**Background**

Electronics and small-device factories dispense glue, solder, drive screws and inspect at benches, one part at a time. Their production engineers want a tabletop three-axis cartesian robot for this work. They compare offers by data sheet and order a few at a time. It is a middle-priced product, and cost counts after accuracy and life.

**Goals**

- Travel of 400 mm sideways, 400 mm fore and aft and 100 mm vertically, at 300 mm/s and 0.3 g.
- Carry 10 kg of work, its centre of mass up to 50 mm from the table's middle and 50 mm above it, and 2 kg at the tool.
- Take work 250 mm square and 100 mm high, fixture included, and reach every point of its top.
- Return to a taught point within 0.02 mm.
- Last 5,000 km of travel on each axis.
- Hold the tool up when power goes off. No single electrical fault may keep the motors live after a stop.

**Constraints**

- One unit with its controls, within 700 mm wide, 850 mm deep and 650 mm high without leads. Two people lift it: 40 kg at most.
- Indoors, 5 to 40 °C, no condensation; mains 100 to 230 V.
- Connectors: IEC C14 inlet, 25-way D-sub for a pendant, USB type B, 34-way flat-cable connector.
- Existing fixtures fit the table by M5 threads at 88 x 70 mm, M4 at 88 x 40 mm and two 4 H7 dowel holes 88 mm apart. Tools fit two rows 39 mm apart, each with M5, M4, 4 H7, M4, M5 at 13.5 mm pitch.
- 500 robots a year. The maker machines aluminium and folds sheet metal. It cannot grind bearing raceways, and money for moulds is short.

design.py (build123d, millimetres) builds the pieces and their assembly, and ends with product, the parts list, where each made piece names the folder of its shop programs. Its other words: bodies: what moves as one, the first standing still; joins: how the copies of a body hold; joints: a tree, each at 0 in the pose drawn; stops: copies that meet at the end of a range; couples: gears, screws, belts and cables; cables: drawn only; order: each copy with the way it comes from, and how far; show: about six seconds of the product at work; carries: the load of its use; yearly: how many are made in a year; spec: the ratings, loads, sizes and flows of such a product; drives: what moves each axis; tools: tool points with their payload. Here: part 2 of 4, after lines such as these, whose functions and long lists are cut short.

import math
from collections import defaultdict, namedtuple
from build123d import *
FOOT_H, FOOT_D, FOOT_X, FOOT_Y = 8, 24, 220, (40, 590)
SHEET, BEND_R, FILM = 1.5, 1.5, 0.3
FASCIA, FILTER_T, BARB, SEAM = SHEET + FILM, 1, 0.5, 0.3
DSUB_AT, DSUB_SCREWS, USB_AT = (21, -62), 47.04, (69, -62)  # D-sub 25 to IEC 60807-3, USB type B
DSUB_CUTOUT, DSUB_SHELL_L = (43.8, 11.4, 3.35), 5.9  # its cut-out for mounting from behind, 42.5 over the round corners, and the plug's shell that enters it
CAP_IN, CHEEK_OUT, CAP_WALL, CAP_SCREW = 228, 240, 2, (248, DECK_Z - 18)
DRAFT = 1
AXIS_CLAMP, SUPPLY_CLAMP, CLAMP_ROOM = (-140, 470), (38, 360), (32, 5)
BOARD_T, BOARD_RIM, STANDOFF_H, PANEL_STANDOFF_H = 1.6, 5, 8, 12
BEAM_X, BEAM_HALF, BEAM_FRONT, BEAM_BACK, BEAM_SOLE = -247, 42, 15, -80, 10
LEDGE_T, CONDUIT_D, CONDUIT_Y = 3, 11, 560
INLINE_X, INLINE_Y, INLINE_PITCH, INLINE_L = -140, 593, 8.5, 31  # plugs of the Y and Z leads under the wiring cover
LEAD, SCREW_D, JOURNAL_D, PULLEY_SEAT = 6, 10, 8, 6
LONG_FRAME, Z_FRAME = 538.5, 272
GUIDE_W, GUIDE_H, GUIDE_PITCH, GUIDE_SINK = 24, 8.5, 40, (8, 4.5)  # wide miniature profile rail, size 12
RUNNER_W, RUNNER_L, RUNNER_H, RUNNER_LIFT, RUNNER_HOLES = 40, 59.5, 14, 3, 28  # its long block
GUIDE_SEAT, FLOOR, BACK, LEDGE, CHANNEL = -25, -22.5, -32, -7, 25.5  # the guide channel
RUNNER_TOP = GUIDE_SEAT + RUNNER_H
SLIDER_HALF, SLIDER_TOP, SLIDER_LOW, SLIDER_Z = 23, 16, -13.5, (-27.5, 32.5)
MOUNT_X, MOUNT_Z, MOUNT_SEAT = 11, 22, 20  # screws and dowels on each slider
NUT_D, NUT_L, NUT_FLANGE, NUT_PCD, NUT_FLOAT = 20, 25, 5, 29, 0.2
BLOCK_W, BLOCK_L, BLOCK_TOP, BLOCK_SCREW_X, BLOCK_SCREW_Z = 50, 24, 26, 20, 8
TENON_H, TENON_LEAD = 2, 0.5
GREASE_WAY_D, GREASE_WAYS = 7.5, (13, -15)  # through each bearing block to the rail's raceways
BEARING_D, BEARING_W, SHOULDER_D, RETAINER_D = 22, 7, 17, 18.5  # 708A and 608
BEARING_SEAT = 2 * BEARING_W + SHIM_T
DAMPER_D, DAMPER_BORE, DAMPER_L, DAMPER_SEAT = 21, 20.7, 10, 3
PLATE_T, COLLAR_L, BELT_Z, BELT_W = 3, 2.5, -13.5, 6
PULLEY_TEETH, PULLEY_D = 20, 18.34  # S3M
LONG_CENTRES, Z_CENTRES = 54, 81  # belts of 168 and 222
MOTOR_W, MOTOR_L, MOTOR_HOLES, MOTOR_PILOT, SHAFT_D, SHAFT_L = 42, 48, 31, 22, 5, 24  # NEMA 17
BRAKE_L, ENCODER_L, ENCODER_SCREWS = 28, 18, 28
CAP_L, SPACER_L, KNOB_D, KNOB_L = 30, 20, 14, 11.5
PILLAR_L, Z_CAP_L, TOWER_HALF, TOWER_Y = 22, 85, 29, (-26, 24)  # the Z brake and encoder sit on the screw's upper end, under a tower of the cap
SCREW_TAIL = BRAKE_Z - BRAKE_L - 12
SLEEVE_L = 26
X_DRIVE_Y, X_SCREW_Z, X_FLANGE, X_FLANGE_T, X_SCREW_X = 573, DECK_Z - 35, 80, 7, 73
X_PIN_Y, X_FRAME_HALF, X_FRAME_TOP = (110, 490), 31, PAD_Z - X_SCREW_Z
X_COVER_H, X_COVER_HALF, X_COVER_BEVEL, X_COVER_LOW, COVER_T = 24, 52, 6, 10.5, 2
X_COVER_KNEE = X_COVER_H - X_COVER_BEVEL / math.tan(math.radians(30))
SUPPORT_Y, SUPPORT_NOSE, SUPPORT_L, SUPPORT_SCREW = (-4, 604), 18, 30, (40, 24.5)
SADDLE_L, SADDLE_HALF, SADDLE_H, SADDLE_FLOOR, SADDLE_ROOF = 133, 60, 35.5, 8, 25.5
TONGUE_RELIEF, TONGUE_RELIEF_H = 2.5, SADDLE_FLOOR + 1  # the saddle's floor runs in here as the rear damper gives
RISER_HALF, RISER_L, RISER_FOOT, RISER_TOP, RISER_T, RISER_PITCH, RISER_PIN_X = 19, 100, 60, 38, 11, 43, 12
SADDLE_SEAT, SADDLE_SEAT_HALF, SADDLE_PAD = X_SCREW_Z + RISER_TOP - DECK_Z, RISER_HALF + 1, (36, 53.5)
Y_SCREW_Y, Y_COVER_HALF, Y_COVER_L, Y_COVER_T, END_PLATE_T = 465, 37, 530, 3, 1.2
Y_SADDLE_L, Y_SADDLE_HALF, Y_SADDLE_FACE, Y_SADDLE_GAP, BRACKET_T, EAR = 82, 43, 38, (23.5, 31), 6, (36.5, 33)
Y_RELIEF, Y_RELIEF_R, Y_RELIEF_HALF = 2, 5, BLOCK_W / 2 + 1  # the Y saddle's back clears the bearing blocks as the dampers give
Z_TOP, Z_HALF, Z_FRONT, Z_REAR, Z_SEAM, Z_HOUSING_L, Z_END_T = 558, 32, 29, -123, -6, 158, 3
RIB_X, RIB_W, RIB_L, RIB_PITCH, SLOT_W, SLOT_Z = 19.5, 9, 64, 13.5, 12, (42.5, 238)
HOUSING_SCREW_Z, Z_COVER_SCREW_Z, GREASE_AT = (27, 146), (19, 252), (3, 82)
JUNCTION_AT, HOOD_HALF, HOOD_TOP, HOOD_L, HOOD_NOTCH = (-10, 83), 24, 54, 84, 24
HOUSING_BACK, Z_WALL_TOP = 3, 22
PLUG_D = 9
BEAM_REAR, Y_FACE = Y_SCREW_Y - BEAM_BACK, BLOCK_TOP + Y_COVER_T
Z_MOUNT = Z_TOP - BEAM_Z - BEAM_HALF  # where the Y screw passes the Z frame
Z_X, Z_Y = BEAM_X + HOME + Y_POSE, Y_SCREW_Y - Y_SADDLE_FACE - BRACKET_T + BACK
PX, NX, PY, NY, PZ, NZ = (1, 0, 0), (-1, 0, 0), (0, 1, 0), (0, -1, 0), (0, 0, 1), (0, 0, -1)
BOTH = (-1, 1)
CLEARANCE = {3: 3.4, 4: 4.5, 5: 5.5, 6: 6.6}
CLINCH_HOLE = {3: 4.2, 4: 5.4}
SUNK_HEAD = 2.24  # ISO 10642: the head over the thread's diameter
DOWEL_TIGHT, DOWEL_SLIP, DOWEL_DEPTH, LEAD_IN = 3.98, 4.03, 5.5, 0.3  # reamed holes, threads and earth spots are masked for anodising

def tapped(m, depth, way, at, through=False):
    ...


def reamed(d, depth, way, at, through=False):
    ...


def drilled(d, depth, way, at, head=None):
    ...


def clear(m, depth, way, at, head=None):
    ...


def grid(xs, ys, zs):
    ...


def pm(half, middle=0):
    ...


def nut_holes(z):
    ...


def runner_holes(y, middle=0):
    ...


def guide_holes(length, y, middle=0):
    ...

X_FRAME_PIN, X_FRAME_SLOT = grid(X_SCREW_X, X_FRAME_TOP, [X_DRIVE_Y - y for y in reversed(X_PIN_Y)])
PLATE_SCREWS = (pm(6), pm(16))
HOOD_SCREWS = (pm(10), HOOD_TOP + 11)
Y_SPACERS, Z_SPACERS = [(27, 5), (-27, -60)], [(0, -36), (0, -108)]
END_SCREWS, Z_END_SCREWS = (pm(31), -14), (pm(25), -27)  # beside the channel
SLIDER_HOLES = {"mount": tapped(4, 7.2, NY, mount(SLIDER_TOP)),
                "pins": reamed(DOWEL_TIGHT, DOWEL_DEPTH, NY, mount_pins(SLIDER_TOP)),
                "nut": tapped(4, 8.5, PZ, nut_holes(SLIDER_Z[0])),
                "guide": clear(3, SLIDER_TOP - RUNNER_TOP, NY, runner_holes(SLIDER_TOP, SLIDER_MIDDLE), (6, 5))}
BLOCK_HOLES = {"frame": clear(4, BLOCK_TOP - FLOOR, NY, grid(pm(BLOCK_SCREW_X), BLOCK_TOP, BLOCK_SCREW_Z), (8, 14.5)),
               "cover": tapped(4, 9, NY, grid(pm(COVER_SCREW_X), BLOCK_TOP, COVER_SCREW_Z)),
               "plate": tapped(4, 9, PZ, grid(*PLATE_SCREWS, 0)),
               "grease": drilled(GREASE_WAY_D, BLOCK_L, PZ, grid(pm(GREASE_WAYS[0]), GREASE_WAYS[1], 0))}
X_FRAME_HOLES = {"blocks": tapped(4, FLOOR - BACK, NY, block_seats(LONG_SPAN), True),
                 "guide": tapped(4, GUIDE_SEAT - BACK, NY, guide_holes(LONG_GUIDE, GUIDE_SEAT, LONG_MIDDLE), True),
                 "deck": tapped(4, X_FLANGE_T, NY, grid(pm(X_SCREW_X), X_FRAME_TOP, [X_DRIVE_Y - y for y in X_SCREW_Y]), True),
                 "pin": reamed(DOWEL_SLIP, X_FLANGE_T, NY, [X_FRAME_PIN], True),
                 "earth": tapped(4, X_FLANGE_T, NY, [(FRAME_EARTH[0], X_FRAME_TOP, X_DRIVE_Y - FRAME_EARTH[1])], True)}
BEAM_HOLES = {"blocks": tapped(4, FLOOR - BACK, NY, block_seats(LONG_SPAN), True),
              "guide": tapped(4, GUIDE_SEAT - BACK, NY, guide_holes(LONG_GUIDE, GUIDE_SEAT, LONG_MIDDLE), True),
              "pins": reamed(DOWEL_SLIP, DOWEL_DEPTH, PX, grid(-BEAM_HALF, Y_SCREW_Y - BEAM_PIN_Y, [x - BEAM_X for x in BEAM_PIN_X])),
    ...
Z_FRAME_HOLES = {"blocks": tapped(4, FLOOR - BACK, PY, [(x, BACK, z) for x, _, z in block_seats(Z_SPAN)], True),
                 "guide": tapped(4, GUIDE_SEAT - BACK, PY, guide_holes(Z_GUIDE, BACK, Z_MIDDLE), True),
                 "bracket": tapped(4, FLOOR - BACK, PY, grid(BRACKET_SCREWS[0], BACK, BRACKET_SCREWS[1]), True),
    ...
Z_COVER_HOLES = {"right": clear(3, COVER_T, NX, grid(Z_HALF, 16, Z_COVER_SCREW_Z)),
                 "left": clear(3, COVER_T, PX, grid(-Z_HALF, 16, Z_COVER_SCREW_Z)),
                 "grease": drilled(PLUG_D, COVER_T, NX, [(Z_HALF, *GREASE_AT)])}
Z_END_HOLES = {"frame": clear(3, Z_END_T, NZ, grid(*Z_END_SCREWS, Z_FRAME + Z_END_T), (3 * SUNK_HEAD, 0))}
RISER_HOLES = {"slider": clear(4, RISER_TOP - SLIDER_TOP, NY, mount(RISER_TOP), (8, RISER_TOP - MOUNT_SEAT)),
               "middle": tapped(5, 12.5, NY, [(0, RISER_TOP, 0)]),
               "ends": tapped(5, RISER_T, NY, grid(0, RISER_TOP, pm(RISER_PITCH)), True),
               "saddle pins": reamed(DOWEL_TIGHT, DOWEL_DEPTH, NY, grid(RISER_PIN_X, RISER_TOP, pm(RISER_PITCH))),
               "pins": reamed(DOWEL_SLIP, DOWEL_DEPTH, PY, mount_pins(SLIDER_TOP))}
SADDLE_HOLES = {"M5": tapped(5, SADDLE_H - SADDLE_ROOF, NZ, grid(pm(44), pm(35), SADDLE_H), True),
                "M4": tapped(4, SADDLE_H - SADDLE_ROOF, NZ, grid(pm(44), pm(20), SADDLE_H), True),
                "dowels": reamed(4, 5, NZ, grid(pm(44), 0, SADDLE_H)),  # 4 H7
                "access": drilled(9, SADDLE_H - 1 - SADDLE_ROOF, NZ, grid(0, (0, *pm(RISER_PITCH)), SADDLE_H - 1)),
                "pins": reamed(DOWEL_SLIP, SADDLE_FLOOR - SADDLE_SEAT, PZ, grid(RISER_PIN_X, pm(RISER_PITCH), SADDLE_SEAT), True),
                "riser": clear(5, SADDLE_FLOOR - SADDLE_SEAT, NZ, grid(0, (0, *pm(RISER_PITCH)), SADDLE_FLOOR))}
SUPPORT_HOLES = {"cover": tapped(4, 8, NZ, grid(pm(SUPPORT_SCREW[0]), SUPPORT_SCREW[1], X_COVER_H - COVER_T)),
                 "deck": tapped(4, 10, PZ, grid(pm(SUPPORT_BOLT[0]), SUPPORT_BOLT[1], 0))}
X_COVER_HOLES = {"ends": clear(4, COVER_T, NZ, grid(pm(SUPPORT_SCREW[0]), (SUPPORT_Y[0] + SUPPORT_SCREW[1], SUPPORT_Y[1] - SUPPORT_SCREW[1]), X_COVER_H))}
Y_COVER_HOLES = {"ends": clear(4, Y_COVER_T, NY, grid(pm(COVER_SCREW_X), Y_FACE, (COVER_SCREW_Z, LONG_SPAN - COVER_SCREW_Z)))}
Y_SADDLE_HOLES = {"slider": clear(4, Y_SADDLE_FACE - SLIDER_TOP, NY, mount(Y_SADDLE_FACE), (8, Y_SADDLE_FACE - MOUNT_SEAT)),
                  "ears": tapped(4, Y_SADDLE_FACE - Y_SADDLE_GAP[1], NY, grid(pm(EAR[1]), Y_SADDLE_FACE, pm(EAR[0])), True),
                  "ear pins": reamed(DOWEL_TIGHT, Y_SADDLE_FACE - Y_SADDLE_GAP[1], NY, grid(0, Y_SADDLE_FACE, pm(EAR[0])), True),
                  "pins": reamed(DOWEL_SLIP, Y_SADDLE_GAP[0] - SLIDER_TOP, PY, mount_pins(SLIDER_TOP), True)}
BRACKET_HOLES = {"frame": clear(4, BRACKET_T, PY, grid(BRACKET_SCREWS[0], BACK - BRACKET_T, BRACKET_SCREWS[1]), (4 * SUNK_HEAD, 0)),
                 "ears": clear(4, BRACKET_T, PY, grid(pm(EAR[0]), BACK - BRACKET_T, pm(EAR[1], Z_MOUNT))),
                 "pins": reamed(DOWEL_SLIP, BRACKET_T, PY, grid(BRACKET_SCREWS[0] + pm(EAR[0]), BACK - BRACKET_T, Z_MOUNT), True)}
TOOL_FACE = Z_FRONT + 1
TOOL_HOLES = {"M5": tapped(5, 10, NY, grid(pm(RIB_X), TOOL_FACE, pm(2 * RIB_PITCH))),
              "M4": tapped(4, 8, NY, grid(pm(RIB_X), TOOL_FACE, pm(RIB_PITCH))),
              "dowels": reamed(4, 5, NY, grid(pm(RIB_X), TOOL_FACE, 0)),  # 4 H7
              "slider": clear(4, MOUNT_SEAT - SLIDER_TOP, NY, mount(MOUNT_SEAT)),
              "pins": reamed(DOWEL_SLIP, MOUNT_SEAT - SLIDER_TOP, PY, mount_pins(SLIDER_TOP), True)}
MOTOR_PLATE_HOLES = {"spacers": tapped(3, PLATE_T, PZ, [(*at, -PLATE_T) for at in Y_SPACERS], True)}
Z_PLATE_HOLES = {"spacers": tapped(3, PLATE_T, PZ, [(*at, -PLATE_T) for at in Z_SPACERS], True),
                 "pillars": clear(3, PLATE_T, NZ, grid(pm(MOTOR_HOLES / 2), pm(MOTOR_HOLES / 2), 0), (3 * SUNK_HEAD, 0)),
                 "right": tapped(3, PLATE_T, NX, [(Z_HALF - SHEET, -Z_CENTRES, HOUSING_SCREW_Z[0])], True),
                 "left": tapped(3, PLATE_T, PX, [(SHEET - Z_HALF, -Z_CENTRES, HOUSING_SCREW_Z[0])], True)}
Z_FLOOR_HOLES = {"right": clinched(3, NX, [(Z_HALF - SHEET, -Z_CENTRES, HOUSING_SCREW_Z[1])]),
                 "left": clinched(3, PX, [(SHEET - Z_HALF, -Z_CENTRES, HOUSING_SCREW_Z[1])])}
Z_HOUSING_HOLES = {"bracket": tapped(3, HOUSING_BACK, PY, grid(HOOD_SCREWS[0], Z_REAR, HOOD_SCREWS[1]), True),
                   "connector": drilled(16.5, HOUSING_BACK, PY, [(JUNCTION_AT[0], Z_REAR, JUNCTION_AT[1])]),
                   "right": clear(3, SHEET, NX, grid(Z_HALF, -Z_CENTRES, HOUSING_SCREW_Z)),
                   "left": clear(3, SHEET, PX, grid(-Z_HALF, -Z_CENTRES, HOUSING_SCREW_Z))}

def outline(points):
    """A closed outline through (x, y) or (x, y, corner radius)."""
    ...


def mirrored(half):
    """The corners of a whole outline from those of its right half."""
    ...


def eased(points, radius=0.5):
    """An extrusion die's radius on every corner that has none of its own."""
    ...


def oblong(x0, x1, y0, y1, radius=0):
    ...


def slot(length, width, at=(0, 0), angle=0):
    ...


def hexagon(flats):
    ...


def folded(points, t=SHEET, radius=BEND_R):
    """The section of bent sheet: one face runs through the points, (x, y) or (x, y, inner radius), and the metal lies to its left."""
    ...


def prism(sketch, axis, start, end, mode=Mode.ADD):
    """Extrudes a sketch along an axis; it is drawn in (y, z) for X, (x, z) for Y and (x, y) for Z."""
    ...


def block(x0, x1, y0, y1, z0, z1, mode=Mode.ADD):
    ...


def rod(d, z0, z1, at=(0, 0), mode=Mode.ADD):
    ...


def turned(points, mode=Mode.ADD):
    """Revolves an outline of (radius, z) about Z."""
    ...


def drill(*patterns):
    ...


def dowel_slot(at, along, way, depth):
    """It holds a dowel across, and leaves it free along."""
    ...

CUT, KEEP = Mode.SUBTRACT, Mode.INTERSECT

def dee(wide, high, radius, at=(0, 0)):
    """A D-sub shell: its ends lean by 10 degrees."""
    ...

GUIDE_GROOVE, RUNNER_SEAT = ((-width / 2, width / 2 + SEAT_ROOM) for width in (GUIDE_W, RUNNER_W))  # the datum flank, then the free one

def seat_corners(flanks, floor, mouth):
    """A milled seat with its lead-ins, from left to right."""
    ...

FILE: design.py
def channel_section(half):
    """An axis frame from its right half. One flank of its groove lines up the rail and the tenons of both bearing blocks; the floor sets the screw's height."""
    return outline(seat_corners(GUIDE_GROOVE, GUIDE_SEAT, FLOOR) + mirrored(eased([(CHANNEL, FLOOR, 0), *half])))


def slider_section():
    with BuildSketch() as section:
        add(outline(seat_corners(RUNNER_SEAT, RUNNER_TOP, SLIDER_LOW) + mirrored(eased([(SLIDER_HALF, SLIDER_LOW), (SLIDER_HALF, SLIDER_TOP)]))))
        Circle(SCREW_D / 2 + 1, mode=CUT)
    return section.sketch


def seat_cut(d, mouth, floor):
    """A bore from z = mouth to z = floor, with its lead-in."""
    turned([(0, mouth), (d / 2 + LEAD_IN, mouth), (d / 2, mouth + math.copysign(LEAD_IN, floor - mouth)), (d / 2, floor), (0, floor)], CUT)


def make_slider():
    with BuildPart() as slider:
        prism(slider_section(), "Z", *SLIDER_Z)
        seat_cut(NUT_D + 2 * NUT_FLOAT, SLIDER_Z[0], SLIDER_Z[0] + NUT_L + 1)  # the nut finds the screw's line before it is tightened
        drill(*SLIDER_HOLES.values())
    return slider.part


def make_bearing_block():
    low = FLOOR - TENON_H
    tenon = [(GUIDE_W / 2, FLOOR), (GUIDE_W / 2, low + TENON_LEAD), (GUIDE_W / 2 - TENON_LEAD, low)]
    with BuildPart() as part:
        prism(outline(mirrored([(BLOCK_W / 2, BLOCK_TOP), (BLOCK_W / 2, FLOOR), *tenon])), "Z", 0, BLOCK_L)
        rod(SHOULDER_D, 0, BLOCK_L, mode=CUT)
        seat_cut(BEARING_D, 0, BEARING_SEAT)  # H7
        seat_cut(DAMPER_BORE, BLOCK_L, BLOCK_L - DAMPER_SEAT)
        drill(*BLOCK_HOLES.values())
    return part.part


def motor_openings(centres):
    """The bearing's window, and the motor's NEMA 17 holes as slots that tension the belt."""
    rod(RETAINER_D, -PLATE_T, 0, mode=CUT)
    prism(slot(MOTOR_PILOT + 2.4, MOTOR_PILOT + 0.4, (0, -centres), 90), "Z", -PLATE_T, 0, CUT)
    for x, y, _ in grid(pm(MOTOR_HOLES / 2), pm(MOTOR_HOLES / 2, -centres), 0):
        prism(slot(CLEARANCE[3] + 2, CLEARANCE[3], (x, y), 90), "Z", -PLATE_T, 0, CUT)
    drill(clear(4, PLATE_T, PZ, grid(*PLATE_SCREWS, -PLATE_T)))


def make_motor_plate():
    with BuildPart() as plate:
        prism(oblong(*pm(32), -LONG_CENTRES - 22, 23, 4), "Z", -PLATE_T, 0)
        motor_openings(LONG_CENTRES)
        drill(*MOTOR_PLATE_HOLES.values())
    return plate.part


def make_z_motor_plate():
    half, low = Z_HALF - SHEET, HOUSING_SCREW_Z[0] + 6
    with BuildPart() as plate:
        prism(oblong(*pm(23), Z_REAR + 5, 23, 4), "Z", -PLATE_T, 0)
        prism(folded([(-half, low), (-half, -PLATE_T), (half, -PLATE_T), (half, low)], PLATE_T, PLATE_T), "Y", *pm(8, -Z_CENTRES))
        motor_openings(Z_CENTRES)
        drill(*Z_PLATE_HOLES.values())
    return plate.part


COLLAR_D, COLLAR_BORE = 12, 8.03


def make_collar():
    with BuildPart() as collar:
        rod(COLLAR_D, 0, COLLAR_L)
        rod(COLLAR_BORE, 0, COLLAR_L, mode=CUT)
        chamfer(collar.edges().filter_by(GeomType.CIRCLE), LEAD_IN)
    return collar.part


KNOB_BORE, KNOB_SCREW_Z, KNOB_SLOT = 6.5, 3, 1.5
KNOB_HOLES = {"shaft": reamed(SHAFT_D + 0.02, KNOB_BORE, PZ, [(0, 0, 0)]), "set screw": tapped(3, KNOB_D / 2 - 1.5, NX, [(KNOB_D / 2, 0, KNOB_SCREW_Z)], True)}


def make_knob():
    with BuildPart() as knob:
        rod(KNOB_D, 0, KNOB_L)
        chamfer(knob.edges().filter_by(GeomType.CIRCLE), LEAD_IN)
        block(*pm(KNOB_D), *pm(KNOB_SLOT / 2), KNOB_L - KNOB_SLOT, KNOB_L, CUT)
        drill(*KNOB_HOLES.values())
    return knob.part


SLEEVE_D, SLEEVE_SPIGOT, SLEEVE_GRIP = 25, 8, 0.05


def make_stop_sleeve():
    spigot, bore = (SHOULDER_D + SLEEVE_GRIP) / 2, SCREW_D / 2 + 1
    with BuildPart() as sleeve:  # carries the upper damper of the short Z stroke
        turned([(bore, -SLEEVE_SPIGOT), (spigot - LEAD_IN, -SLEEVE_SPIGOT), (spigot, LEAD_IN - SLEEVE_SPIGOT), (spigot, 0), (SLEEVE_D / 2, 0), (SLEEVE_D / 2, SLEEVE_L), (bore, SLEEVE_L)])
        seat_cut(DAMPER_BORE, SLEEVE_L, SLEEVE_L - DAMPER_SEAT)
    return sleeve.part


# ---------------------------------------------------------------- X axis
def x_frame_section():
    under = X_FRAME_TOP - X_FLANGE_T
    flange = [(CHANNEL, X_FRAME_TOP), (X_FLANGE, X_FRAME_TOP), (X_FLANGE, under), (X_FRAME_HALF, under, 3)]
    return channel_section([*flange, (X_FRAME_HALF, BACK, 2)])


def make_x_frame():
    with BuildPart() as frame:
        prism(x_frame_section(), "Z", 0, LONG_FRAME)
        drill(*X_FRAME_HOLES.values())
        dowel_slot(X_FRAME_SLOT, PZ, NY, X_FLANGE_T)
    return frame.part


def make_x_riser():
    with BuildPart() as riser:
        block(*pm(RISER_HALF), SLIDER_TOP, RISER_TOP, *pm(RISER_FOOT / 2))
        block(*pm(RISER_HALF), RISER_TOP - RISER_T, RISER_TOP, *pm(RISER_L / 2))
        drill(*RISER_HOLES.values())
    return riser.part


def saddle_section():
    low, (inner, edge) = SADDLE_SEAT - 1, SADDLE_PAD
    outer = [(SADDLE_SEAT_HALF, SADDLE_SEAT, 0), (SADDLE_SEAT_HALF, low, 0), (SADDLE_HALF - 3, low), (SADDLE_HALF, low + 3), (SADDLE_HALF, 12),
             (edge, SADDLE_H, 1.5), (inner, SADDLE_H), (inner - 1, SADDLE_H - 1)]
    tunnel = [(X_COVER_HALF + 2, SADDLE_FLOOR), (X_COVER_HALF + 2, 14), (47.4, SADDLE_ROOF)]
    with BuildSketch() as section:
        add(outline(mirrored(eased(outer))))
        add(outline(mirrored(eased(tunnel, 1))), mode=CUT)
    return section.sketch


def make_work_saddle():
    with BuildPart() as saddle:
        prism(saddle_section(), "Y", *pm(SADDLE_L / 2))
        drill(*SADDLE_HOLES.values())
    return saddle.part


def x_cover_side(inset, low):
    """The right edge of the cover's outline, or of one inside it, from the top down."""
    slope = math.tan(math.radians(30))
    return [(X_COVER_HALF - X_COVER_BEVEL - inset * slope, X_COVER_H - inset), (X_COVER_HALF - inset, X_COVER_KNEE - inset * math.tan(math.radians(15))), (X_COVER_HALF - inset, low)]


def x_cover_section():
    return outline(mirrored(eased(x_cover_side(0, X_COVER_LOW) + x_cover_side(COVER_T, X_COVER_LOW)[::-1])))


X_COVER_Y = (SUPPORT_Y[0] + SUPPORT_NOSE + SEAM, SUPPORT_Y[1])  # with its four screws out it slides off to the rear, and bares screw and rail
SUPPORT_PLAY = 0.4
SUPPORT_TONGUE = mirrored([(x - SUPPORT_PLAY, z) for x, z in x_cover_side(COVER_T, 0)])


def make_x_cover():
    with BuildPart() as cover:
        prism(x_cover_section(), "Y", *X_COVER_Y)
        drill(*X_COVER_HOLES.values())
    return cover.part


def make_cover_support():
    with BuildPart() as support:
        prism(outline(mirrored(x_cover_side(0, 0))), "Y", 0, SUPPORT_NOSE)
        prism(outline([(0, X_COVER_KNEE), (X_COVER_BEVEL, X_COVER_H), (0, X_COVER_H)]), "X", *pm(X_COVER_HALF), CUT)
        prism(outline(SUPPORT_TONGUE), "Y", SUPPORT_NOSE, SUPPORT_L)
        drill(*SUPPORT_HOLES.values())
    return support.part


def make_cover_tongue():
    with BuildPart() as tongue:  # under the cover's rear end
        prism(outline(SUPPORT_TONGUE), "Y", 0, SUPPORT_L)
        block(*pm(X_COVER_HALF), SUPPORT_L - TONGUE_RELIEF, SUPPORT_L, 0, TONGUE_RELIEF_H, CUT)
        drill(*SUPPORT_HOLES.values())
    return tongue.part


# ---------------------------------------------------------------- Y axis
def beam_section():
    half = [(CHANNEL, LEDGE), (BEAM_HALF - 4, LEDGE, 2), (BEAM_HALF - 4, BEAM_FRONT), (BEAM_HALF, BEAM_FRONT, 2), (BEAM_HALF, BEAM_BACK, 2)]
    with BuildSketch() as section:
        add(channel_section(half))
        add(oblong(BEAM_SOLE - BEAM_HALF, BEAM_HALF - 4, BEAM_BACK + 4, BACK, 2), mode=CUT)  # the motor's room
    return section.sketch


def make_beam():
    with BuildPart() as beam:
        prism(beam_section(), "Z", 0, LONG_FRAME)
        drill(*BEAM_HOLES.values())
    return beam.part


def y_cover_section():
    lip = BLOCK_TOP - 1.5
    return outline(mirrored(eased([(Y_COVER_HALF, Y_FACE, 1.5), (Y_COVER_HALF, lip), (Y_COVER_HALF - COVER_T, lip), (Y_COVER_HALF - COVER_T, BLOCK_TOP)])))


def make_y_cover():
    with BuildPart() as cover:
        prism(y_cover_section(), "Z", SEAM, Y_COVER_L)
        drill(*Y_COVER_HOLES.values())
    return cover.part


def y_saddle_section():
    with BuildSketch() as section:
        add(oblong(*pm(Y_SADDLE_HALF), SLIDER_TOP, Y_SADDLE_FACE, 2))
        add(oblong(*pm(Y_COVER_HALF + 1.5), *Y_SADDLE_GAP, 1), mode=CUT)
    return section.sketch


Y_RELIEF_Z = pm(Y_SADDLE_L / 2 - Y_RELIEF + Y_RELIEF_R)


def make_y_saddle():
    with BuildPart() as saddle:
        prism(y_saddle_section(), "Z", *pm(Y_SADDLE_L / 2))
        for z in Y_RELIEF_Z:
            prism(slot(2 * (Y_RELIEF_HALF + Y_RELIEF_R), 2 * Y_RELIEF_R, (0, z)), "Y", SLIDER_TOP, Y_SADDLE_GAP[0], CUT)
        drill(*Y_SADDLE_HOLES.values())
    return saddle.part


BEAM_END = LONG_FRAME + END_PLATE_T
END_PLUGS = [(0, 0, BEAM_END), *grid(pm(GREASE_WAYS[0]), GREASE_WAYS[1], BEAM_END)]  # over the grease ways of the screw and of the rail

def make_beam_end_plate():
    with BuildPart() as plate:
        prism(folded([(Y_FACE, Y_COVER_L + 1), (Y_FACE, BEAM_END), (BEAM_BACK, BEAM_END)], END_PLATE_T, 2), "X", *pm(BEAM_HALF))
        drill(clear(3, END_PLATE_T, NZ, grid(*END_SCREWS, BEAM_END)), drilled(PLUG_D, END_PLATE_T, NZ, END_PLUGS))
    return plate.part


def y_cap_skin(inset=0):
    with BuildSketch() as view:
        add(outline(mirrored([(Y_COVER_HALF, Y_FACE, 3), (Y_COVER_HALF, BEAM_FRONT, 1), (BEAM_HALF, BEAM_FRONT, 3), (BEAM_HALF, BEAM_BACK, 3)])))
        if inset:
            offset(amount=-inset)
    with BuildPart() as skin:
        extrude(Rot(0, 180, 0) * view.sketch, CAP_L - inset, taper=DRAFT)
        fillet(skin.edges().group_by(Axis.Z)[0], 2.4 - inset)
    return skin.part


def z_cap_skin(inset=0):
    high = CAP_L - inset
    lean, brow = high * math.tan(math.radians(DRAFT)), high * math.tan(math.radians(3))
    with BuildPart() as skin:
        loft([oblong(*pm(Z_HALF - inset), Z_REAR + inset, Z_FRONT - inset),
              Pos(0, 0, -high) * oblong(*pm(Z_HALF - inset - lean), Z_REAR + inset + lean, Z_FRONT - inset - brow)], ruled=True)
        fillet([e for e in skin.edges() if e.center().Z < -1], 3 - inset)
    return skin.part


CAP_SEAT = -PLATE_T - SPACER_L


def screw_recess(at):
    with BuildPart() as recess:
        extrude(Plane((*at, CAP_SEAT - CAP_WALL), z_dir=NZ) * slot(6.2, 6.2), 10, taper=-DRAFT)
    return recess.part


def pulley_cap(skin, spacers, centres):
    with BuildPart() as cap:
        add(skin())
        add(skin(CAP_WALL), mode=CUT)
        for at in spacers:  # sunk seats for the screws
            extrude(Plane((*at, CAP_SEAT), z_dir=NZ) * slot(10, 10), CAP_L + CAP_SEAT - 1, taper=-DRAFT)
            fillet(cap.edges(Select.LAST).filter_by(GeomType.CIRCLE).sort_by(Axis.Z)[0], 0.6)
            add(screw_recess(at), mode=CUT)
            rod(CLEARANCE[3], CAP_SEAT - CAP_WALL, CAP_SEAT, at, CUT)
        rod(KNOB_D + 2.4, -CAP_L, CAP_WALL - CAP_L, (0, -centres), CUT)
    return cap.part


def make_y_pulley_cap():
    return pulley_cap(y_cap_skin, Y_SPACERS, LONG_CENTRES)


# ---------------------------------------------------------------- Z axis
def z_tower(inset=0):
    """The cap's higher part, over the brake and encoder."""
    foot, top = 1 + inset - CAP_L, inset - Z_CAP_L
    lean = (foot - top) * math.tan(math.radians(DRAFT))
    with BuildPart() as tower:
        loft([Pos(0, 0, z) * oblong(*pm(TOWER_HALF - inset - d), TOWER_Y[0] + inset + d, TOWER_Y[1] - inset - d) for z, d in ((foot, 0), (top, lean))], ruled=True)
        fillet([e for e in tower.edges() if e.center().Z < foot - 1], 3 - inset)
    return tower.part


def make_z_top_cap():
    with BuildPart() as cap:
        add(pulley_cap(z_cap_skin, Z_SPACERS, Z_CENTRES))
        add(z_tower())
        add(z_tower(CAP_WALL), mode=CUT)
    return cap.part


def z_frame_section():
    wall = Z_HALF - COVER_T
    return channel_section([(CHANNEL, Z_WALL_TOP), (wall, Z_WALL_TOP), (wall, Z_SEAM - SEAM), (Z_HALF, Z_SEAM - SEAM), (Z_HALF, BACK, 1)])


def make_z_frame():
    with BuildPart() as frame:
        prism(z_frame_section(), "Z", 0, Z_FRAME)
        drill(*Z_FRAME_HOLES.values())
    return frame.part


def z_cover_section():
    return outline(mirrored(eased([(Z_HALF, Z_FRONT, 3), (Z_HALF, Z_SEAM), (Z_HALF - COVER_T, Z_SEAM), (Z_HALF - COVER_T, Z_FRONT - COVER_T, 1)])))


Z_SLOTS = [(SLOT_Z[1] - SLOT_Z[0], SLOT_W, (x, sum(SLOT_Z) / 2), 90) for x in pm(RIB_X)]


def make_z_cover():
    with BuildPart() as cover:
        prism(z_cover_section(), "Z", SEAM, Z_FRAME)
        for sizes in Z_SLOTS:
            prism(slot(*sizes), "Y", Z_FRONT - COVER_T, Z_FRONT, CUT)
        drill(*Z_COVER_HOLES.values())
    return cover.part


def make_z_end_plate():
    with BuildPart() as plate:
        prism(oblong(*pm(Z_HALF), BACK, Z_FRONT, 3), "Z", Z_FRAME, Z_FRAME + Z_END_T)
        drill(*Z_END_HOLES.values())
    return plate.part


def make_z_bracket():
    with BuildPart() as bracket:
        prism(oblong(*pm(Y_SADDLE_HALF), *pm(Y_SADDLE_HALF, Z_MOUNT), 3), "Y", BACK - BRACKET_T, BACK)
        drill(*BRACKET_HOLES.values())
    return bracket.part


def tool_block_section():
    inner, outer = pm(RIB_W / 2, RIB_X)
    return outline(mirrored(eased([(outer, SLIDER_TOP), (outer, TOOL_FACE), (inner, TOOL_FACE), (inner, MOUNT_SEAT, 0.4)])))


def make_tool_block():
    with BuildPart() as part:
        prism(tool_block_section(), "Z", *pm(RIB_L / 2))
        drill(*TOOL_HOLES.values())
    return part.part


def z_housing_section():
    front, inner = BACK - 0.5, Z_HALF - SHEET
    return outline(mirrored(eased([(Z_HALF, Z_REAR, 3), (Z_HALF, front), (inner, front), (inner, Z_REAR + HOUSING_BACK, 1.5)])))


def make_z_housing():
    with BuildPart() as housing:
        prism(z_housing_section(), "Z", SEAM, Z_HOUSING_L)
        drill(*Z_HOUSING_HOLES.values())
    return housing.part


def make_housing_floor():
    half, top = Z_HALF - SHEET, HOUSING_SCREW_Z[1] - 6
    with BuildPart() as floor:
        prism(oblong(*pm(half - 0.5), Z_REAR + HOUSING_BACK + 0.5, BACK - 4, 2), "Z", Z_HOUSING_L - SHEET, Z_HOUSING_L)
        for side in BOTH:  # reliefs at the side tabs
            block(side * (half - 4), side * half, *pm(12, -Z_CENTRES), Z_HOUSING_L - SHEET, Z_HOUSING_L, CUT)
        prism(folded([(half, top), (half, Z_HOUSING_L), (-half, Z_HOUSING_L), (-half, top)]), "Y", *pm(10, -Z_CENTRES))
        prism(folded([(BACK, top), (BACK, Z_HOUSING_L), (BACK - 20, Z_HOUSING_L)]), "X", *pm(half - 4))
        drill(clear(3, SHEET, NY, Z_FRAME_HOLES["floor"].at), *Z_FLOOR_HOLES.values())
    return floor.part


ELBOW_Y = Z_Y - CONDUIT_Y  # where the conduit leaves its angled plug


def make_conduit_bracket():
    end, low, step = Z_REAR - HOOD_L, JUNCTION_AT[1] + 8, JUNCTION_AT[1] - 4
    (far, near), notch = pm(HOOD_NOTCH / 2, ELBOW_Y), JUNCTION_AT[1] - HOOD_NOTCH / 2
    with BuildPart() as bracket:  # a hood over the plug, open below
        prism(folded([(-HOOD_HALF, low), (-HOOD_HALF, HOOD_TOP), (HOOD_HALF, HOOD_TOP), (HOOD_HALF, low)]), "Y", end, Z_REAR - 0.3)
        prism(outline([(end, low), (end, step), (far, step), (far, notch, 4), (near, notch, 4), (near, low)]), "X", *pm(HOOD_HALF), CUT)
        block(*pm(HOOD_HALF), Z_REAR - 4, Z_REAR, HOOD_TOP, HOOD_TOP + 4, CUT)
        prism(folded([(Z_REAR - 10, HOOD_TOP), (Z_REAR, HOOD_TOP), (Z_REAR, HOOD_SCREWS[1] + 6)]), "X", *pm(HOOD_HALF - 5))
        drill(clear(3, SHEET, NY, Z_HOUSING_HOLES["bracket"].at))
    return bracket.part


# ---------------------------------------------------------------- standard parts
KEY = {3: 2.5, 4: 3, 5: 4, 6: 5}
SMALL_KEY = {3: 2, 4: 2.5, 6: 4}


def shank(d, length):
    return [(0, -length), (0.4 * d, -length), (d / 2, 0.12 * d - length)]


def make_cap_screw(d, length):
    r = {3: 5.5, 4: 7, 5: 8.5, 6: 10}[d] / 2
    with BuildPart() as screw:
        turned([*shank(d, length), (d / 2, 0), (r, 0), (r, 0.9 * d), (r - 0.1 * d, d), (0, d)])
        prism(hexagon(KEY[d]), "Z", 0.45 * d, d, CUT)
    return screw.part


def make_button_screw(d, length):
    r, high = {3: 5.7, 4: 7.6, 6: 10.5}[d] / 2, 0.55 * d
    with BuildPart() as screw:
        turned([*shank(d, length), (d / 2, 0), (r, 0), (r, 0.15 * high), (0.8 * r, 0.6 * high), (0.46 * r, high), (0, high)])
        prism(hexagon(SMALL_KEY[d]), "Z", 0.4 * high, high, CUT)
    return screw.part


def make_sunk_screw(d, length):
    r = SUNK_HEAD * d / 2
    with BuildPart() as screw:
        turned([*shank(d, length), (d / 2, d / 2 - r), (r, 0), (0, 0)])
        prism(hexagon(SMALL_KEY[d]), "Z", -0.44 * d, 0, CUT)
    return screw.part


def make_tapping_screw():
    with BuildPart() as screw:
        turned([(0, -13), (0.35, -13), (1.75, -10.2), (1.75, 0), (3.3, 0), (3.3, 1.7), (2.25, 2.9), (0, 2.9)])
        for turn in (0, 90):
            prism(slot(3.6, 0.8, angle=turn), "Z", 1.3, 2.9, CUT)
    return screw.part


SET_SCREW_L = 4


def make_set_screw():
    with BuildPart() as screw:
        turned([*shank(3, SET_SCREW_L), (1.5, 0), (0, 0)])
        prism(hexagon(1.5), "Z", -1.5, 0, CUT)
    return screw.part


def make_pin(d, length):
    with BuildPart() as pin:
        rod(d, 0, length)
        chamfer(pin.edges().filter_by(GeomType.CIRCLE), d / 10)
    return pin.part


def make_diamond_pin():
    with BuildPart() as pin:  # its head is relieved along x, toward the round pin of its pair
        add(make_pin(4, 10))
        for side in BOTH:
            prism(outline([(0.55 * side, 2), (1.5 * side, 0), (0.55 * side, -2), (3 * side, -2), (3 * side, 2)]), "Z", 5, 10, CUT)
    return pin.part


def make_ring(outside, bore, length):
    with BuildPart() as ring:
        rod(outside, 0, length)
        rod(bore, 0, length, mode=CUT)
    return ring.part


def make_bearing_ring(outer):
    """The outer ring with its balls and shields, or the inner ring with its track."""
    r, face = (6.3, BEARING_D / 2) if outer else (6.25, JOURNAL_D / 2)
    with BuildPart() as ring:
        turned([(face, 0, 0.3), (r, 0), (r, 2), (r - 0.9, BEARING_W / 2, 1.5), (r, BEARING_W - 2), (r, BEARING_W), (face, BEARING_W, 0.3)])
    return ring.part


def make_nut(d, flats, high):
    with BuildPart() as nut:
        prism(hexagon(flats), "Z", 0, high)
        rod(d, 0, high, mode=CUT)
    return nut.part


def make_clinch_nut(d, body, high):
    with BuildPart() as nut:
        rod(body, 0, high)
        rod(CLINCH_HOLE[d], -0.9, 0)
        rod(d, -0.9, high, mode=CUT)
    return nut.part


LOCKNUT_L, WASHERS = 6.5, 1.3


def make_locknut():
    with BuildPart() as nut:
        rod(17, 0, LOCKNUT_L)
        prism(Rot(0, 0, 45) * oblong(*pm(7), *pm(7)), "Z", 0, LOCKNUT_L, KEEP)
        rod(JOURNAL_D, 0, LOCKNUT_L, mode=CUT)
        prism(Pos(0, 4) * hexagon(1.5), "X", 6.5, 9, CUT)  # the key socket of its set screw
    return nut.part


def make_motor_screw():
    with BuildPart() as screw:
        add(Pos(0, 0, WASHERS) * make_cap_screw(3, 8))
        rod(7, 0, 0.5)
        rod(6.2, 0.5, WASHERS)
    return screw.part


def make_spacer(flats, length, stud, socket):
    with BuildPart() as spacer:
        prism(hexagon(flats), "Z", 0, length)
        rod(3, -stud, 0)
        rod(3, length - socket, length, mode=CUT)
    return spacer.part


def make_circlip():
    with BuildPart() as clip:
        rod(10.6, 0, 0.8, (-0.3, 0))
        rod(7.6, 0, 0.8, mode=CUT)
        block(0, 6, -0.6, 0.6, 0, 0.8, CUT)
    return clip.part


FOOT_WEB = 3.5


def make_foot():
    with BuildPart() as foot:
        turned([(5, 0), (FOOT_D / 2 - 1.5, 0, 1.5), (FOOT_D / 2, FOOT_H), (2.25, FOOT_H), (2.25, FOOT_H - FOOT_WEB), (5, FOOT_H - FOOT_WEB)])
    return foot.part


def make_hole_plug():
    r = PLUG_D / 2 + 0.15
    with BuildPart() as plug:
        turned([(0, -1.6), (r - 0.3, -1.6), (r + 0.15, -1.25), (r, -1.2), (r, 0), (5.6, 0), (5.2, 0.6), (0, 0.6)])
    return plug.part


def make_cable_clamp():
    wide, high = CLAMP_ROOM
    with BuildPart() as clamp:  # drawn shut, without its hinge and latch
        block(*pm(wide / 2 + 2), *pm(8), 0, high + 3)
        block(*pm(wide / 2), *pm(8), 1.5, high + 1.5, CUT)
    return clamp.part


def make_grommet(length, width, wall=SHEET):
    with BuildPart() as grommet:
        prism(slot(length, width), "Z", 0, wall)
        prism(slot(length + 4, width + 4), "Z", wall, wall + 1.5)
        prism(slot(length + 1.5, width + 1.5), "Z", -1.5, 0)
        prism(slot(length - 4, width - 4), "Z", -1.5, wall + 1.5, CUT)
    return grommet.part


# ---------------------------------------------------------------- bought drive parts
FLAT = 0.5  # depth of the flats under set screws
IDLE_BEARING = 12  # from the far block's outer face to the screw's shoulder
SCREW_WAY_D, SCREW_WAY_L = 3.3, 75  # grease way from the screw's idle end to a cross hole under the nut at the end of its stroke


def make_ball_screw(span, greased=False):
    seat, journal, body, shoulder = PULLEY_SEAT / 2, JOURNAL_D / 2, SCREW_D / 2, span - IDLE_BEARING
    clip = shoulder + BEARING_W
    with BuildPart() as screw:
        turned([(0, -24), (seat - 0.4, -24), (seat, -23.6), (seat, -9), (journal, -9), (journal, 2 * BEARING_W), (body, 2 * BEARING_W), (body, shoulder), (journal, shoulder),
                (journal, clip), (3.8, clip), (3.8, clip + 0.9), (journal, clip + 0.9), (journal, clip + 2.5), (journal - 0.5, clip + 3), (0, clip + 3)])
        if not greased:  # the Z screw's longer end carries the brake and encoder discs
            rod(SHAFT_D, SCREW_TAIL, -24)
            block(SHAFT_D / 2 - FLAT, SHAFT_D, *pm(SHAFT_D), SCREW_TAIL, -24, CUT)
        block(seat - FLAT, seat, *pm(seat), -24, -17, CUT)
        if greased:
            rod(SCREW_WAY_D, clip + 3 - SCREW_WAY_L, clip + 3, mode=CUT)
            drill(drilled(2, body, NY, [(0, body, clip + 5 - SCREW_WAY_L)]))
    return screw.part


def make_ball_nut():
    with BuildPart() as nut:
        rod(NUT_PCD + 8, -NUT_FLANGE, 0)
        block(*pm(NUT_PCD), *pm(10.5), -NUT_FLANGE, 0, KEEP)
        rod(NUT_D - 0.03, 0, NUT_L)
        rod(SCREW_D + 0.06, -NUT_FLANGE, NUT_L, mode=CUT)
        drill(clear(4, NUT_FLANGE, PZ, nut_holes(-NUT_FLANGE)))
    return nut.part


BALL_ROWS = [slot(2.4, 2.4, (x, GUIDE_SEAT + 6.2)) for x in pm(GUIDE_W / 2 + 0.15)]
RUNNER_SEATS = tapped(3, 3.5, NY, runner_holes(RUNNER_TOP), True)


def guide_screws(length, middle=0):
    return clear(4, GUIDE_H, NY, guide_holes(length, GUIDE_SEAT + GUIDE_H, middle), GUIDE_SINK)


def make_guide_rail(length):
    with BuildPart() as rail:
        block(*pm(GUIDE_W / 2), GUIDE_SEAT, GUIDE_SEAT + GUIDE_H, *pm(length / 2))
        chamfer(rail.edges().filter_by(Axis.Z), LEAD_IN)
        for row in BALL_ROWS:
            prism(row, "Z", *pm(length / 2), CUT)
        drill(guide_screws(length))
    return rail.part


def make_guide_block():
    low, body = GUIDE_SEAT + RUNNER_LIFT, 45.9
    with BuildPart() as runner:
        block(*pm(RUNNER_W / 2), low, RUNNER_TOP, *pm(body / 2))
        block(*pm(RUNNER_W / 2 - 0.3), low, RUNNER_TOP - 0.3, *pm(RUNNER_L / 2))  # return caps with their wipers
        block(*pm(GUIDE_W / 2 + 0.5), low, GUIDE_SEAT + GUIDE_H + 0.5, *pm(RUNNER_L / 2), CUT)
        for row in BALL_ROWS:  # the preloaded balls as two ribs
            prism(row, "Z", *pm(body / 2))
        drill(RUNNER_SEATS)
    return runner.part


PULLEY_L, PULLEY_SCREW_Z, PULLEY_MIDDLE = 15, 12, 4.5


def make_pulley(bore, rim):
    with BuildSketch() as teeth:
        Circle(PULLEY_D / 2)
        with PolarLocations(PULLEY_D / 2 - 0.15, PULLEY_TEETH):
            Circle(0.97, mode=CUT)
    with BuildPart() as pulley:
        rod(rim, 0, 1)
        prism(teeth.sketch, "Z", 1, 8)
        rod(rim, 8, 9)
        rod(14, 9, PULLEY_L)
        rod(bore + 0.02, 0, PULLEY_L, mode=CUT)
        drill(drilled(3, 6, NX, [(7, 0, PULLEY_SCREW_Z)]))
    return pulley.part


def make_belt(centres):
    with BuildPart() as belt:  # its teeth are left out
        for d, mode in ((PULLEY_D + 2, Mode.ADD), (PULLEY_D, CUT)):
            prism(slot(centres + d, d, (0, -centres / 2), 90), "Z", *pm(BELT_W / 2, BELT_Z), mode)
    return belt.part


MOTOR_FACE = tapped(3, 4.5, PZ, grid(pm(MOTOR_HOLES / 2), pm(MOTOR_HOLES / 2), 0), True)
BRAKE_SEATS = tapped(3, 7, NZ, grid(pm(MOTOR_HOLES / 2), pm(MOTOR_HOLES / 2), 0), True)  # in its pillars
SOCKET_X = MOTOR_W / 2 + 2.5


def encoder_seats(z):
    return tapped(3, 7, NZ, grid(0, pm(ENCODER_SCREWS / 2), z), True)


def motor_outline(corner):
    half = MOTOR_W / 2
    return outline(mirrored([(half - corner, half), (half, half - corner), (half, corner - half), (half - corner, -half)]))


def make_motor():
    with BuildPart() as motor:
        prism(motor_outline(3), "Z", 0, 9)
        prism(motor_outline(6), "Z", 9, MOTOR_L - 12)
        prism(motor_outline(3), "Z", MOTOR_L - 12, MOTOR_L)
        rod(MOTOR_PILOT, -2, 0)
        block(*pm(2.5, SOCKET_X), *pm(6), MOTOR_L - 12, MOTOR_L - 2)
        rod(SHAFT_D + 0.06, -2, MOTOR_L, mode=CUT)
        drill(MOTOR_FACE, encoder_seats(MOTOR_L))
    return motor.part


def make_motor_shaft(tail):
    with BuildPart() as shaft:
        rod(SHAFT_D, -SHAFT_L, MOTOR_L + tail)
        for z0, z1 in ((-SHAFT_L, -3), (MOTOR_L + 1, MOTOR_L + tail)):
            block(SHAFT_D / 2 - FLAT, SHAFT_D, *pm(SHAFT_D), z0, z1, CUT)
    return shaft.part


HUB_D, HUB_L, HUB_SCREW_Z = 12, 8, 2.5
HUB_SEAT = tapped(3, HUB_D / 2 - 1.5, NX, [(HUB_D / 2, 0, HUB_SCREW_Z)], True)


def make_disc(d, thick):
    with BuildPart() as disc:
        rod(HUB_D, 0, HUB_L)
        rod(d, HUB_L - thick, HUB_L)
        rod(SHAFT_D + 0.02, 0, HUB_L, mode=CUT)
        drill(HUB_SEAT)
    return disc.part


def make_encoder():
    with BuildPart() as encoder:
        rod(38, 0, ENCODER_L)
        rod(21, 0, 14, mode=CUT)
        block(9.5, 14.5, *pm(6), ENCODER_L, ENCODER_L + 4)
        drill(clear(3, ENCODER_L, NZ, encoder_seats(ENCODER_L).at, (6, 3)))
    return encoder.part


def make_brake():
    with BuildPart() as brake:
        prism(motor_outline(3), "Z", 0, BRAKE_L)
        rod(33, 0, 9, mode=CUT)
        rod(7, 0, BRAKE_L, mode=CUT)
        block(*pm(2.5, SOCKET_X), *pm(6), 8, 16)
        drill(clear(3, BRAKE_L, NZ, [(x, y, BRAKE_L) for x, y, _ in BRAKE_SEATS.at], (6, 3)), encoder_seats(BRAKE_L))
    return brake.part


# ---------------------------------------------------------------- bought electrics
PLUG_H = 13
BOARD_FACE = SHEET - PANEL_STANDOFF_H
BUTTON_BACK = -26


def make_plug(length, width):
    with BuildPart() as plug:  # a shrouded header with its keyed plug in it
        block(*pm(length / 2), *pm(width / 2), 0, 8)
        block(*pm(length / 2 - 1), *pm(width / 2 - 0.9), 8, PLUG_H)
        block(*pm(1.5), 0, width / 2, 8, PLUG_H - 2)
    return plug.part


SUPPLY_END, TERMINAL_Z, TERMINALS = 107.5, 12, {"+": -42, "-": -32, "PE": 22, "N": 32, "L": 42}
SUPPLY_SEATS = tapped(4, 6, PZ, grid(pm(25), pm(75), 0), True)


def make_supply():
    with BuildPart() as supply:
        block(*pm(57.5), -SUPPLY_END, SUPPLY_END - 15, 0, 30)
        block(*pm(50), SUPPLY_END - 15, SUPPLY_END, 0, 18)
        for x in TERMINALS.values():
            rod(6, 18, 20, (x, SUPPLY_END - 7))
        for k in range(-5, 6):
            block(*pm(2, 9 * k), -90, 70, 29, 30, CUT)
        drill(SUPPLY_SEATS)
    return supply.part


INLET_BACK, INLET_TABS, ROCKER_BACK = -46, {"PE": -8, "N": 0, "L": 8}, -17.1


def make_inlet():
    with BuildPart() as inlet:
        prism(oblong(*pm(25), *pm(18), 4), "Z", 0, 3)
        block(*pm(13.8), *pm(15.8), -40, 0)
        prism(outline(mirrored([(12.2, 4), (12.2, -7), (7, -12.3)])), "Z", -14, 3, CUT)
        block(*pm(11), 7, 14, 3, 4)  # fuse drawer
        for x, y in ((-7, -2), (0, -6), (7, -2)):
            block(*pm(1, x), *pm(2, y), -14, 0)
        for x in INLET_TABS.values():
            block(*pm(0.4, x), *pm(3.15), INLET_BACK, -40)
        drill(clear(3, 3, PZ, grid(pm(20), 0, 0)))
    return inlet.part


def make_rocker():
    with BuildPart() as rocker:
        block(*pm(10.5), *pm(7.5), 0, 2)
        block(*pm(9.5), *pm(6.35), -11, 0)
        prism(outline([(-8.3, 2), (8.3, 2), (8.3, 5), (-8.3, 2.5)]), "Y", *pm(5))
        for side in BOTH:
            block(*pm(0.4, 3.5 * side), *pm(2.4), ROCKER_BACK, -11)
            prism(outline([(9.5 * side, -SHEET), (10 * side, -SHEET), (9.5 * side, -7)]), "Y", *pm(2))
    return rocker.part


def make_fan():
    with BuildPart() as fan:
        prism(oblong(*pm(30), *pm(30), 4), "Z", -15, 0)
        rod(57, -15, 0, mode=CUT)
        rod(25, -14, 0)
        block(*pm(29), *pm(1.5), -2, 0)
        block(*pm(1.5), *pm(29), -2, 0)
        with Locations((0, 0, -8.5)), PolarLocations(19, 7):
            Box(16, 12, 1, rotation=(40, 0, 0))
        drill(drilled(4.3, 15, NZ, grid(pm(25), pm(25), 0)))
    return fan.part


IO_BACK = -14


def make_io_socket():
    with BuildPart() as socket:  # IEC 60603-13, 34 ways at 2.54
        prism(oblong(*pm(35), *pm(6.5), 2), "Z", 0, 3)
        block(*pm(25.8), *pm(4.8), IO_BACK, 0)
        block(*pm(24.3), *pm(3.2), -4, 3, CUT)
        with Locations((0, 0, -1)), GridLocations(2.54, 2.54, 17, 2):
            Box(0.64, 0.64, 6)
        drill(clear(3, 3, PZ, grid(pm(31), 0, 0)))
    return socket.part


LUG_L, LUG_T, WASHER_T = 15, 0.8, 0.5


def make_earth_lug():
    with BuildPart() as lug:
        rod(8, 0, LUG_T)
        block(*pm(2), 0, LUG_L, 0, LUG_T)
        block(*pm(2), 8, LUG_L, 0, 4)
        rod(4.3, 0, LUG_T, mode=CUT)
    return lug.part


JUNCTION_IN, ELBOW_ARM, GLAND_OUT = -12, 40, 21


def make_junction():
    reach = Z_REAR - ELBOW_Y
    with BuildPart() as junction:  # IEC 61076-2-106: the panel socket, and on it the angled plug with its coupling ring and cable grip
        turned([(0, JUNCTION_IN), (6.5, JUNCTION_IN), (6.5, -7), (8, -7), (8, 0), (10, 0), (10, 3), (8, 3), (8, 5), (9.5, 5), (9.5, 19), (8.5, 19),
                (8.5, reach + 10, 3), (0, reach + 10)])
        prism(slot(16, 16, (0, reach)), "X", 0, ELBOW_ARM - 14)
        prism(slot(18, 18, (0, reach)), "X", ELBOW_ARM - 14, ELBOW_ARM)
    return junction.part


def make_gland():
    with BuildPart() as gland:
        turned([(0, -8), (8, -8), (8, 5), (9.5, 5), (9.5, GLAND_OUT, 4), (0, GLAND_OUT)])
        prism(hexagon(19), "Z", 0, 5)
        rod(CONDUIT_D, -8, GLAND_OUT, mode=CUT)
    return gland.part


def make_inline_plug(pins):
    high = 3 + 1.5 * pins
    with BuildPart() as plug:  # a keyed and latched pair, on edge in its clip
        block(*pm(8), *pm(4), 0, 3)
        block(-INLINE_L / 2, 2, *pm(3.7), 2, high + 1)
        block(2, INLINE_L / 2, *pm(3.3), 2.5, high + 0.5)
    return plug.part


DUMMY_FACE, DUMMY_EAR, DUMMY_NOSE = FASCIA + 4.5, 5, 46
DUMMY_SCREWS = clear(3, DUMMY_EAR, NZ, grid(pm(DSUB_SCREWS / 2), 0, DUMMY_FACE + DUMMY_EAR))


def make_dummy_plug():
    with BuildPart() as plug:  # IEC 60807-3, 25 ways
        prism(outline(mirrored([(27.5, DUMMY_FACE), (27.5, 20), (16, 30), (16, DUMMY_NOSE)])), "Y", *pm(7.5))
        for side in BOTH:
            block(20 * side, 28 * side, *pm(5.5), DUMMY_FACE + DUMMY_EAR, DUMMY_NOSE, CUT)
        block(*pm(14), *pm(5.8), DUMMY_NOSE - 4, DUMMY_NOSE, CUT)
        prism(dee(40.9, 9.2, 2.5), "Z", DUMMY_FACE - DSUB_SHELL_L, DUMMY_FACE)
        prism(dee(39.8, 8.1, 2), "Z", DUMMY_FACE - DSUB_SHELL_L, DUMMY_FACE, CUT)
        drill(DUMMY_SCREWS)
    return plug.part


def make_dummy_cap():
    root = DUMMY_NOSE - 4
    with BuildPart() as cap:
        turned([(0, root), (5.5, root), (5.5, root + 14), (5, root + 14), (5, root + 24, 2), (0, root + 24)])
    return cap.part


def make_display():
    with BuildPart() as display:
        block(*pm(20), *pm(6.4), BOARD_FACE, BOARD_FACE + 7)
        for x, y, _ in grid((-15, -5, 5, 15), pm(2.4), 0):
            block(*pm(2.6, x), *pm(2.2, y), BOARD_FACE + 6.8, BOARD_FACE + 7, CUT)
    return display.part


def make_toggle():
    with BuildPart() as toggle:
        block(*pm(3), *pm(5), BOARD_FACE, -1.5)
        turned([(0, -1.5), (1, -1.5), (1.4, 6, 1), (0, 6)])
    return toggle.part


DSUB_SEATS = tapped(3, 6, NZ, grid(pm(DSUB_SCREWS / 2), 0, 0), True)


def make_dsub_shell():
    with BuildPart() as shell:
        prism(oblong(*pm(26.5), *pm(6.25), 1), "Z", -0.8, 0)
        prism(dee(39.6, 7.9, 2), "Z", BOARD_FACE, 6)
        for x in pm(DSUB_SCREWS / 2):
            rod(5.5, BOARD_FACE, 0, (x, 0))
        prism(dee(38.4, 6.9, 1.5), "Z", BOARD_FACE, 6, CUT)
        drill(DSUB_SEATS)
    return shell.part


def make_dsub_insert():
    with BuildPart() as insert:
        prism(dee(38.4, 6.9, 1.5), "Z", BOARD_FACE, 6.2)
        for count, y in ((13, 1.42), (12, -1.42)):
            with Locations((0, y, 4.2)), GridLocations(2.77, 0, count, 1):
                Cylinder(0.55, 4, mode=CUT)
    return insert.part


def make_usb_shell():
    with BuildPart() as shell:
        prism(oblong(*pm(6), *pm(5.5), 0.8), "Z", BOARD_FACE, 5.5)
        block(*pm(5.3), *pm(4.8), BOARD_FACE, 5.5, CUT)
    return shell.part


def make_usb_insert():
    with BuildPart() as insert:
        block(*pm(5.3), *pm(4.8), BOARD_FACE, 5.2)
        prism(outline(mirrored([(2.8, 3.9), (4.2, 2.4), (4.2, -3.9)])), "Z", -3.5, 5.2, CUT)
        block(*pm(2.8), *pm(1.6), -3.5, 4.8)
    return insert.part


def make_start_switch():
    with BuildPart() as switch:
        prism(oblong(*pm(10.5), *pm(9.5), 1), "Z", FASCIA, FASCIA + 3)
        rod(16, BUTTON_BACK, FASCIA)
    return switch.part


def make_start_key():
    with BuildPart() as key:
        prism(oblong(*pm(7), *pm(6.5), 1), "Z", FASCIA + 3, FASCIA + 6)
        chamfer(key.edges().group_by(Axis.Z)[-1], 0.6)
    return key.part


def make_selector():
    with BuildPart() as selector:
        prism(oblong(*pm(11), *pm(9.5), 1), "Z", FASCIA, FASCIA + 3)
        block(*pm(9.9), *pm(7.9), BUTTON_BACK, FASCIA)
        for side in BOTH:
            block(*pm(2, 4 * side), *pm(2.5), FASCIA + 2, FASCIA + 3, CUT)
            for y in pm(6.3):
                block(*pm(2, 4 * side), *pm(1.2, y), FASCIA + 3, FASCIA + 4.5)
            prism(outline([(9.9 * side, 0), (10.4 * side, 0), (9.9 * side, -6)]), "Y", *pm(2.5))
    return selector.part


def make_stop_switch():
    with BuildPart() as switch:
        turned([(0, BUTTON_BACK), (8, BUTTON_BACK), (8, FASCIA), (18, FASCIA), (18, 4), (16, 7), (0, 7)])
    return switch.part


def make_stop_mushroom():
    with BuildPart() as mushroom:
        turned([(0, 7), (11, 7), (11, 9), (16, 9), (16, 18.5, 2.5), (0, 20)])
        with Locations((0, 0, 12.5)), PolarLocations(17.4, 16):
            Cylinder(2, 7, mode=CUT)
    return mushroom.part


# ---------------------------------------------------------------- where everything goes, in the order of assembly
HERE, FLIP = Location(), Rot(180, 0, 0)
places, bodies, lugs = defaultdict(list), defaultdict(list), defaultdict(list)
joins, joints, couples, stops, drives, cables = [], [], [], [], [], []


def point(frame, at):
    return list((frame * Pos(*at)).position)


def heading(frame, way):
    return [round(v, 6) for v in (frame * Pos(*way)).position - frame.position]


class Bench:
    """A list of assembly steps; places and ways are given in one frame."""

    def __init__(self, frame=HERE, body="frame", steps=None):
        self.frame, self.body, self.steps = frame, body, [] if steps is None else steps

    def at(self, frame, body=None):
        """The same list of steps, worked on in another frame."""
        return Bench(frame, body or self.body, self.steps)

    def unit(self, parts, way=None, travel=40, **how):
        """One step that brings several (piece, place, body); gives their names."""
        names = []
        for piece, place, body in parts:
            places[piece].append(self.frame * place)
            names.append(f"{piece}-{len(places[piece])}")
            bodies[body or self.body].append(names[-1])
        self.steps.append({"put": names, **({"from": heading(self.frame, way), "travel": travel} if way else {}), **how})
        return names

    def many(self, piece, spots, way=None, travel=40, body=None, join=None, **how):
        names = self.unit([(piece, spot, body) for spot in spots], way, travel, **how)
        joins.extend([name, *join] for name in names if join)
        return names

    def put(self, piece, way=None, travel=40, place=HERE, **how):
        return self.many(piece, [place], way, travel, **how)[0]

    def fasten(self, piece, holes, above=0, travel=25, **how):
        """A screw or pin for each hole: in its counterbore, or above its mouth by what it clamps."""
        out = -Vector(holes.way)
        lift = above - (holes.head[1] if holes.head else 0)
        return self.many(piece, [Plane(Vector(at) + out * lift, z_dir=out).location for at in holes.at], tuple(out), travel, **how)

    def dowel(self, holes, host):
        """Of each two holes, the first takes a round pin and the second a diamond pin."""
        out = -Vector(holes.way)
        for first, second in zip(holes.at[::2], holes.at[1::2]):
            for piece, at in (("Dowel 4x10", first), ("Diamond pin", second)):
                self.put(piece, tuple(out), 25, Plane(at, Vector(second) - Vector(first), out).offset(-5).location, join=(host, "press"))

    def pinned(self, piece, holes, way):
        """Brings in a piece whose pins were pressed aside, so that no guide takes the force."""
        anvil = Bench(self.frame, self.body)
        anvil.dowel(holes, anvil.put(piece))
        self.take(piece, anvil, way, 40)

    def clinch(self, piece, table, sheet):
        """A nut behind each hole."""
        for holes in table.values():
            self.many(piece, [Plane(at, z_dir=holes.way).offset(SHEET).location for at in holes.at], holes.way, 10, join=(sheet, "press"))

    def take(self, name, other, way, travel, then=None):
        """Brings in what was built aside; then: a second move outward, in the product's frame."""
        move = {"path": [heading(self.frame, Vector(way) * travel), then]} if then else {"from": heading(self.frame, way), "travel": travel}
        self.steps += [{"group": name, "steps": other.steps}, {"put": ["@" + name], **move}]

def cartridge(axis, frame, on, moves, span, at):
    """Slider, ball screw, bearings and blocks, ready to lower into a frame."""
    spindle, short = f"{axis} screw", axis == "Z"
    fixed = Bench(frame, on)
    slide = fixed.at(frame * Pos(0, 0, at), moves)
    slider = slide.put("Slider")
    slide.dowel(SLIDER_HOLES["pins"], slider)
    kind = "Z ball" if short else "Ball"
    screw, nut = fixed.unit([(f"{kind} screw", HERE, spindle), (f"{kind} nut", Pos(0, 0, at + SLIDER_Z[0]), moves)], NZ, span)
    slide.fasten("Cap screw M4x12", SLIDER_HOLES["nut"], NUT_FLANGE)  # tightened last, on the guide, with the slider run up to the thrust bearings

    dampers, far = [], Pos(0, 0, span) * Rot(0, 180, 0)
    for end, place, way in (("near", HERE, NZ), ("far", far, PZ)):
        bench, face = Bench(frame * place, on), BLOCK_L
        seat = bench.put("Bearing block")
        if short and end == "near":
            seat, face = bench.put("Stop sleeve", PZ, 20, Pos(0, 0, face), join=(seat, "press")), face + SLEEVE_L
        dampers.append(bench.put("Damper", PZ, 20, Pos(0, 0, face - DAMPER_SEAT), join=(seat, "press")))
        fixed.take(f"{axis} {end} block", bench, way, 130)
    fixed.put("Shim", NZ, 90, Pos(0, 0, 2 * BEARING_W))
    for name, z, way in (("Thrust bearing", BEARING_W, NZ), ("Thrust bearing", 0, NZ), ("Idle bearing", span - IDLE_BEARING, PZ)):
        fixed.unit([(f"{name} outer", Pos(0, 0, z), on), (f"{name} inner", Pos(0, 0, z), spindle)], way, 90)
    fixed.put("Collar", NZ, 90, Pos(0, 0, -COLLAR_L), body=spindle)
    fixed.put("Locknut", NZ, 90, Pos(0, 0, -COLLAR_L) * FLIP, body=spindle)
    fixed.put("Circlip", PZ, 20, Pos(0, 0, span - IDLE_BEARING + BEARING_W), body=spindle, join=(screw, "snap"))
    return fixed, screw, nut, slider, dampers
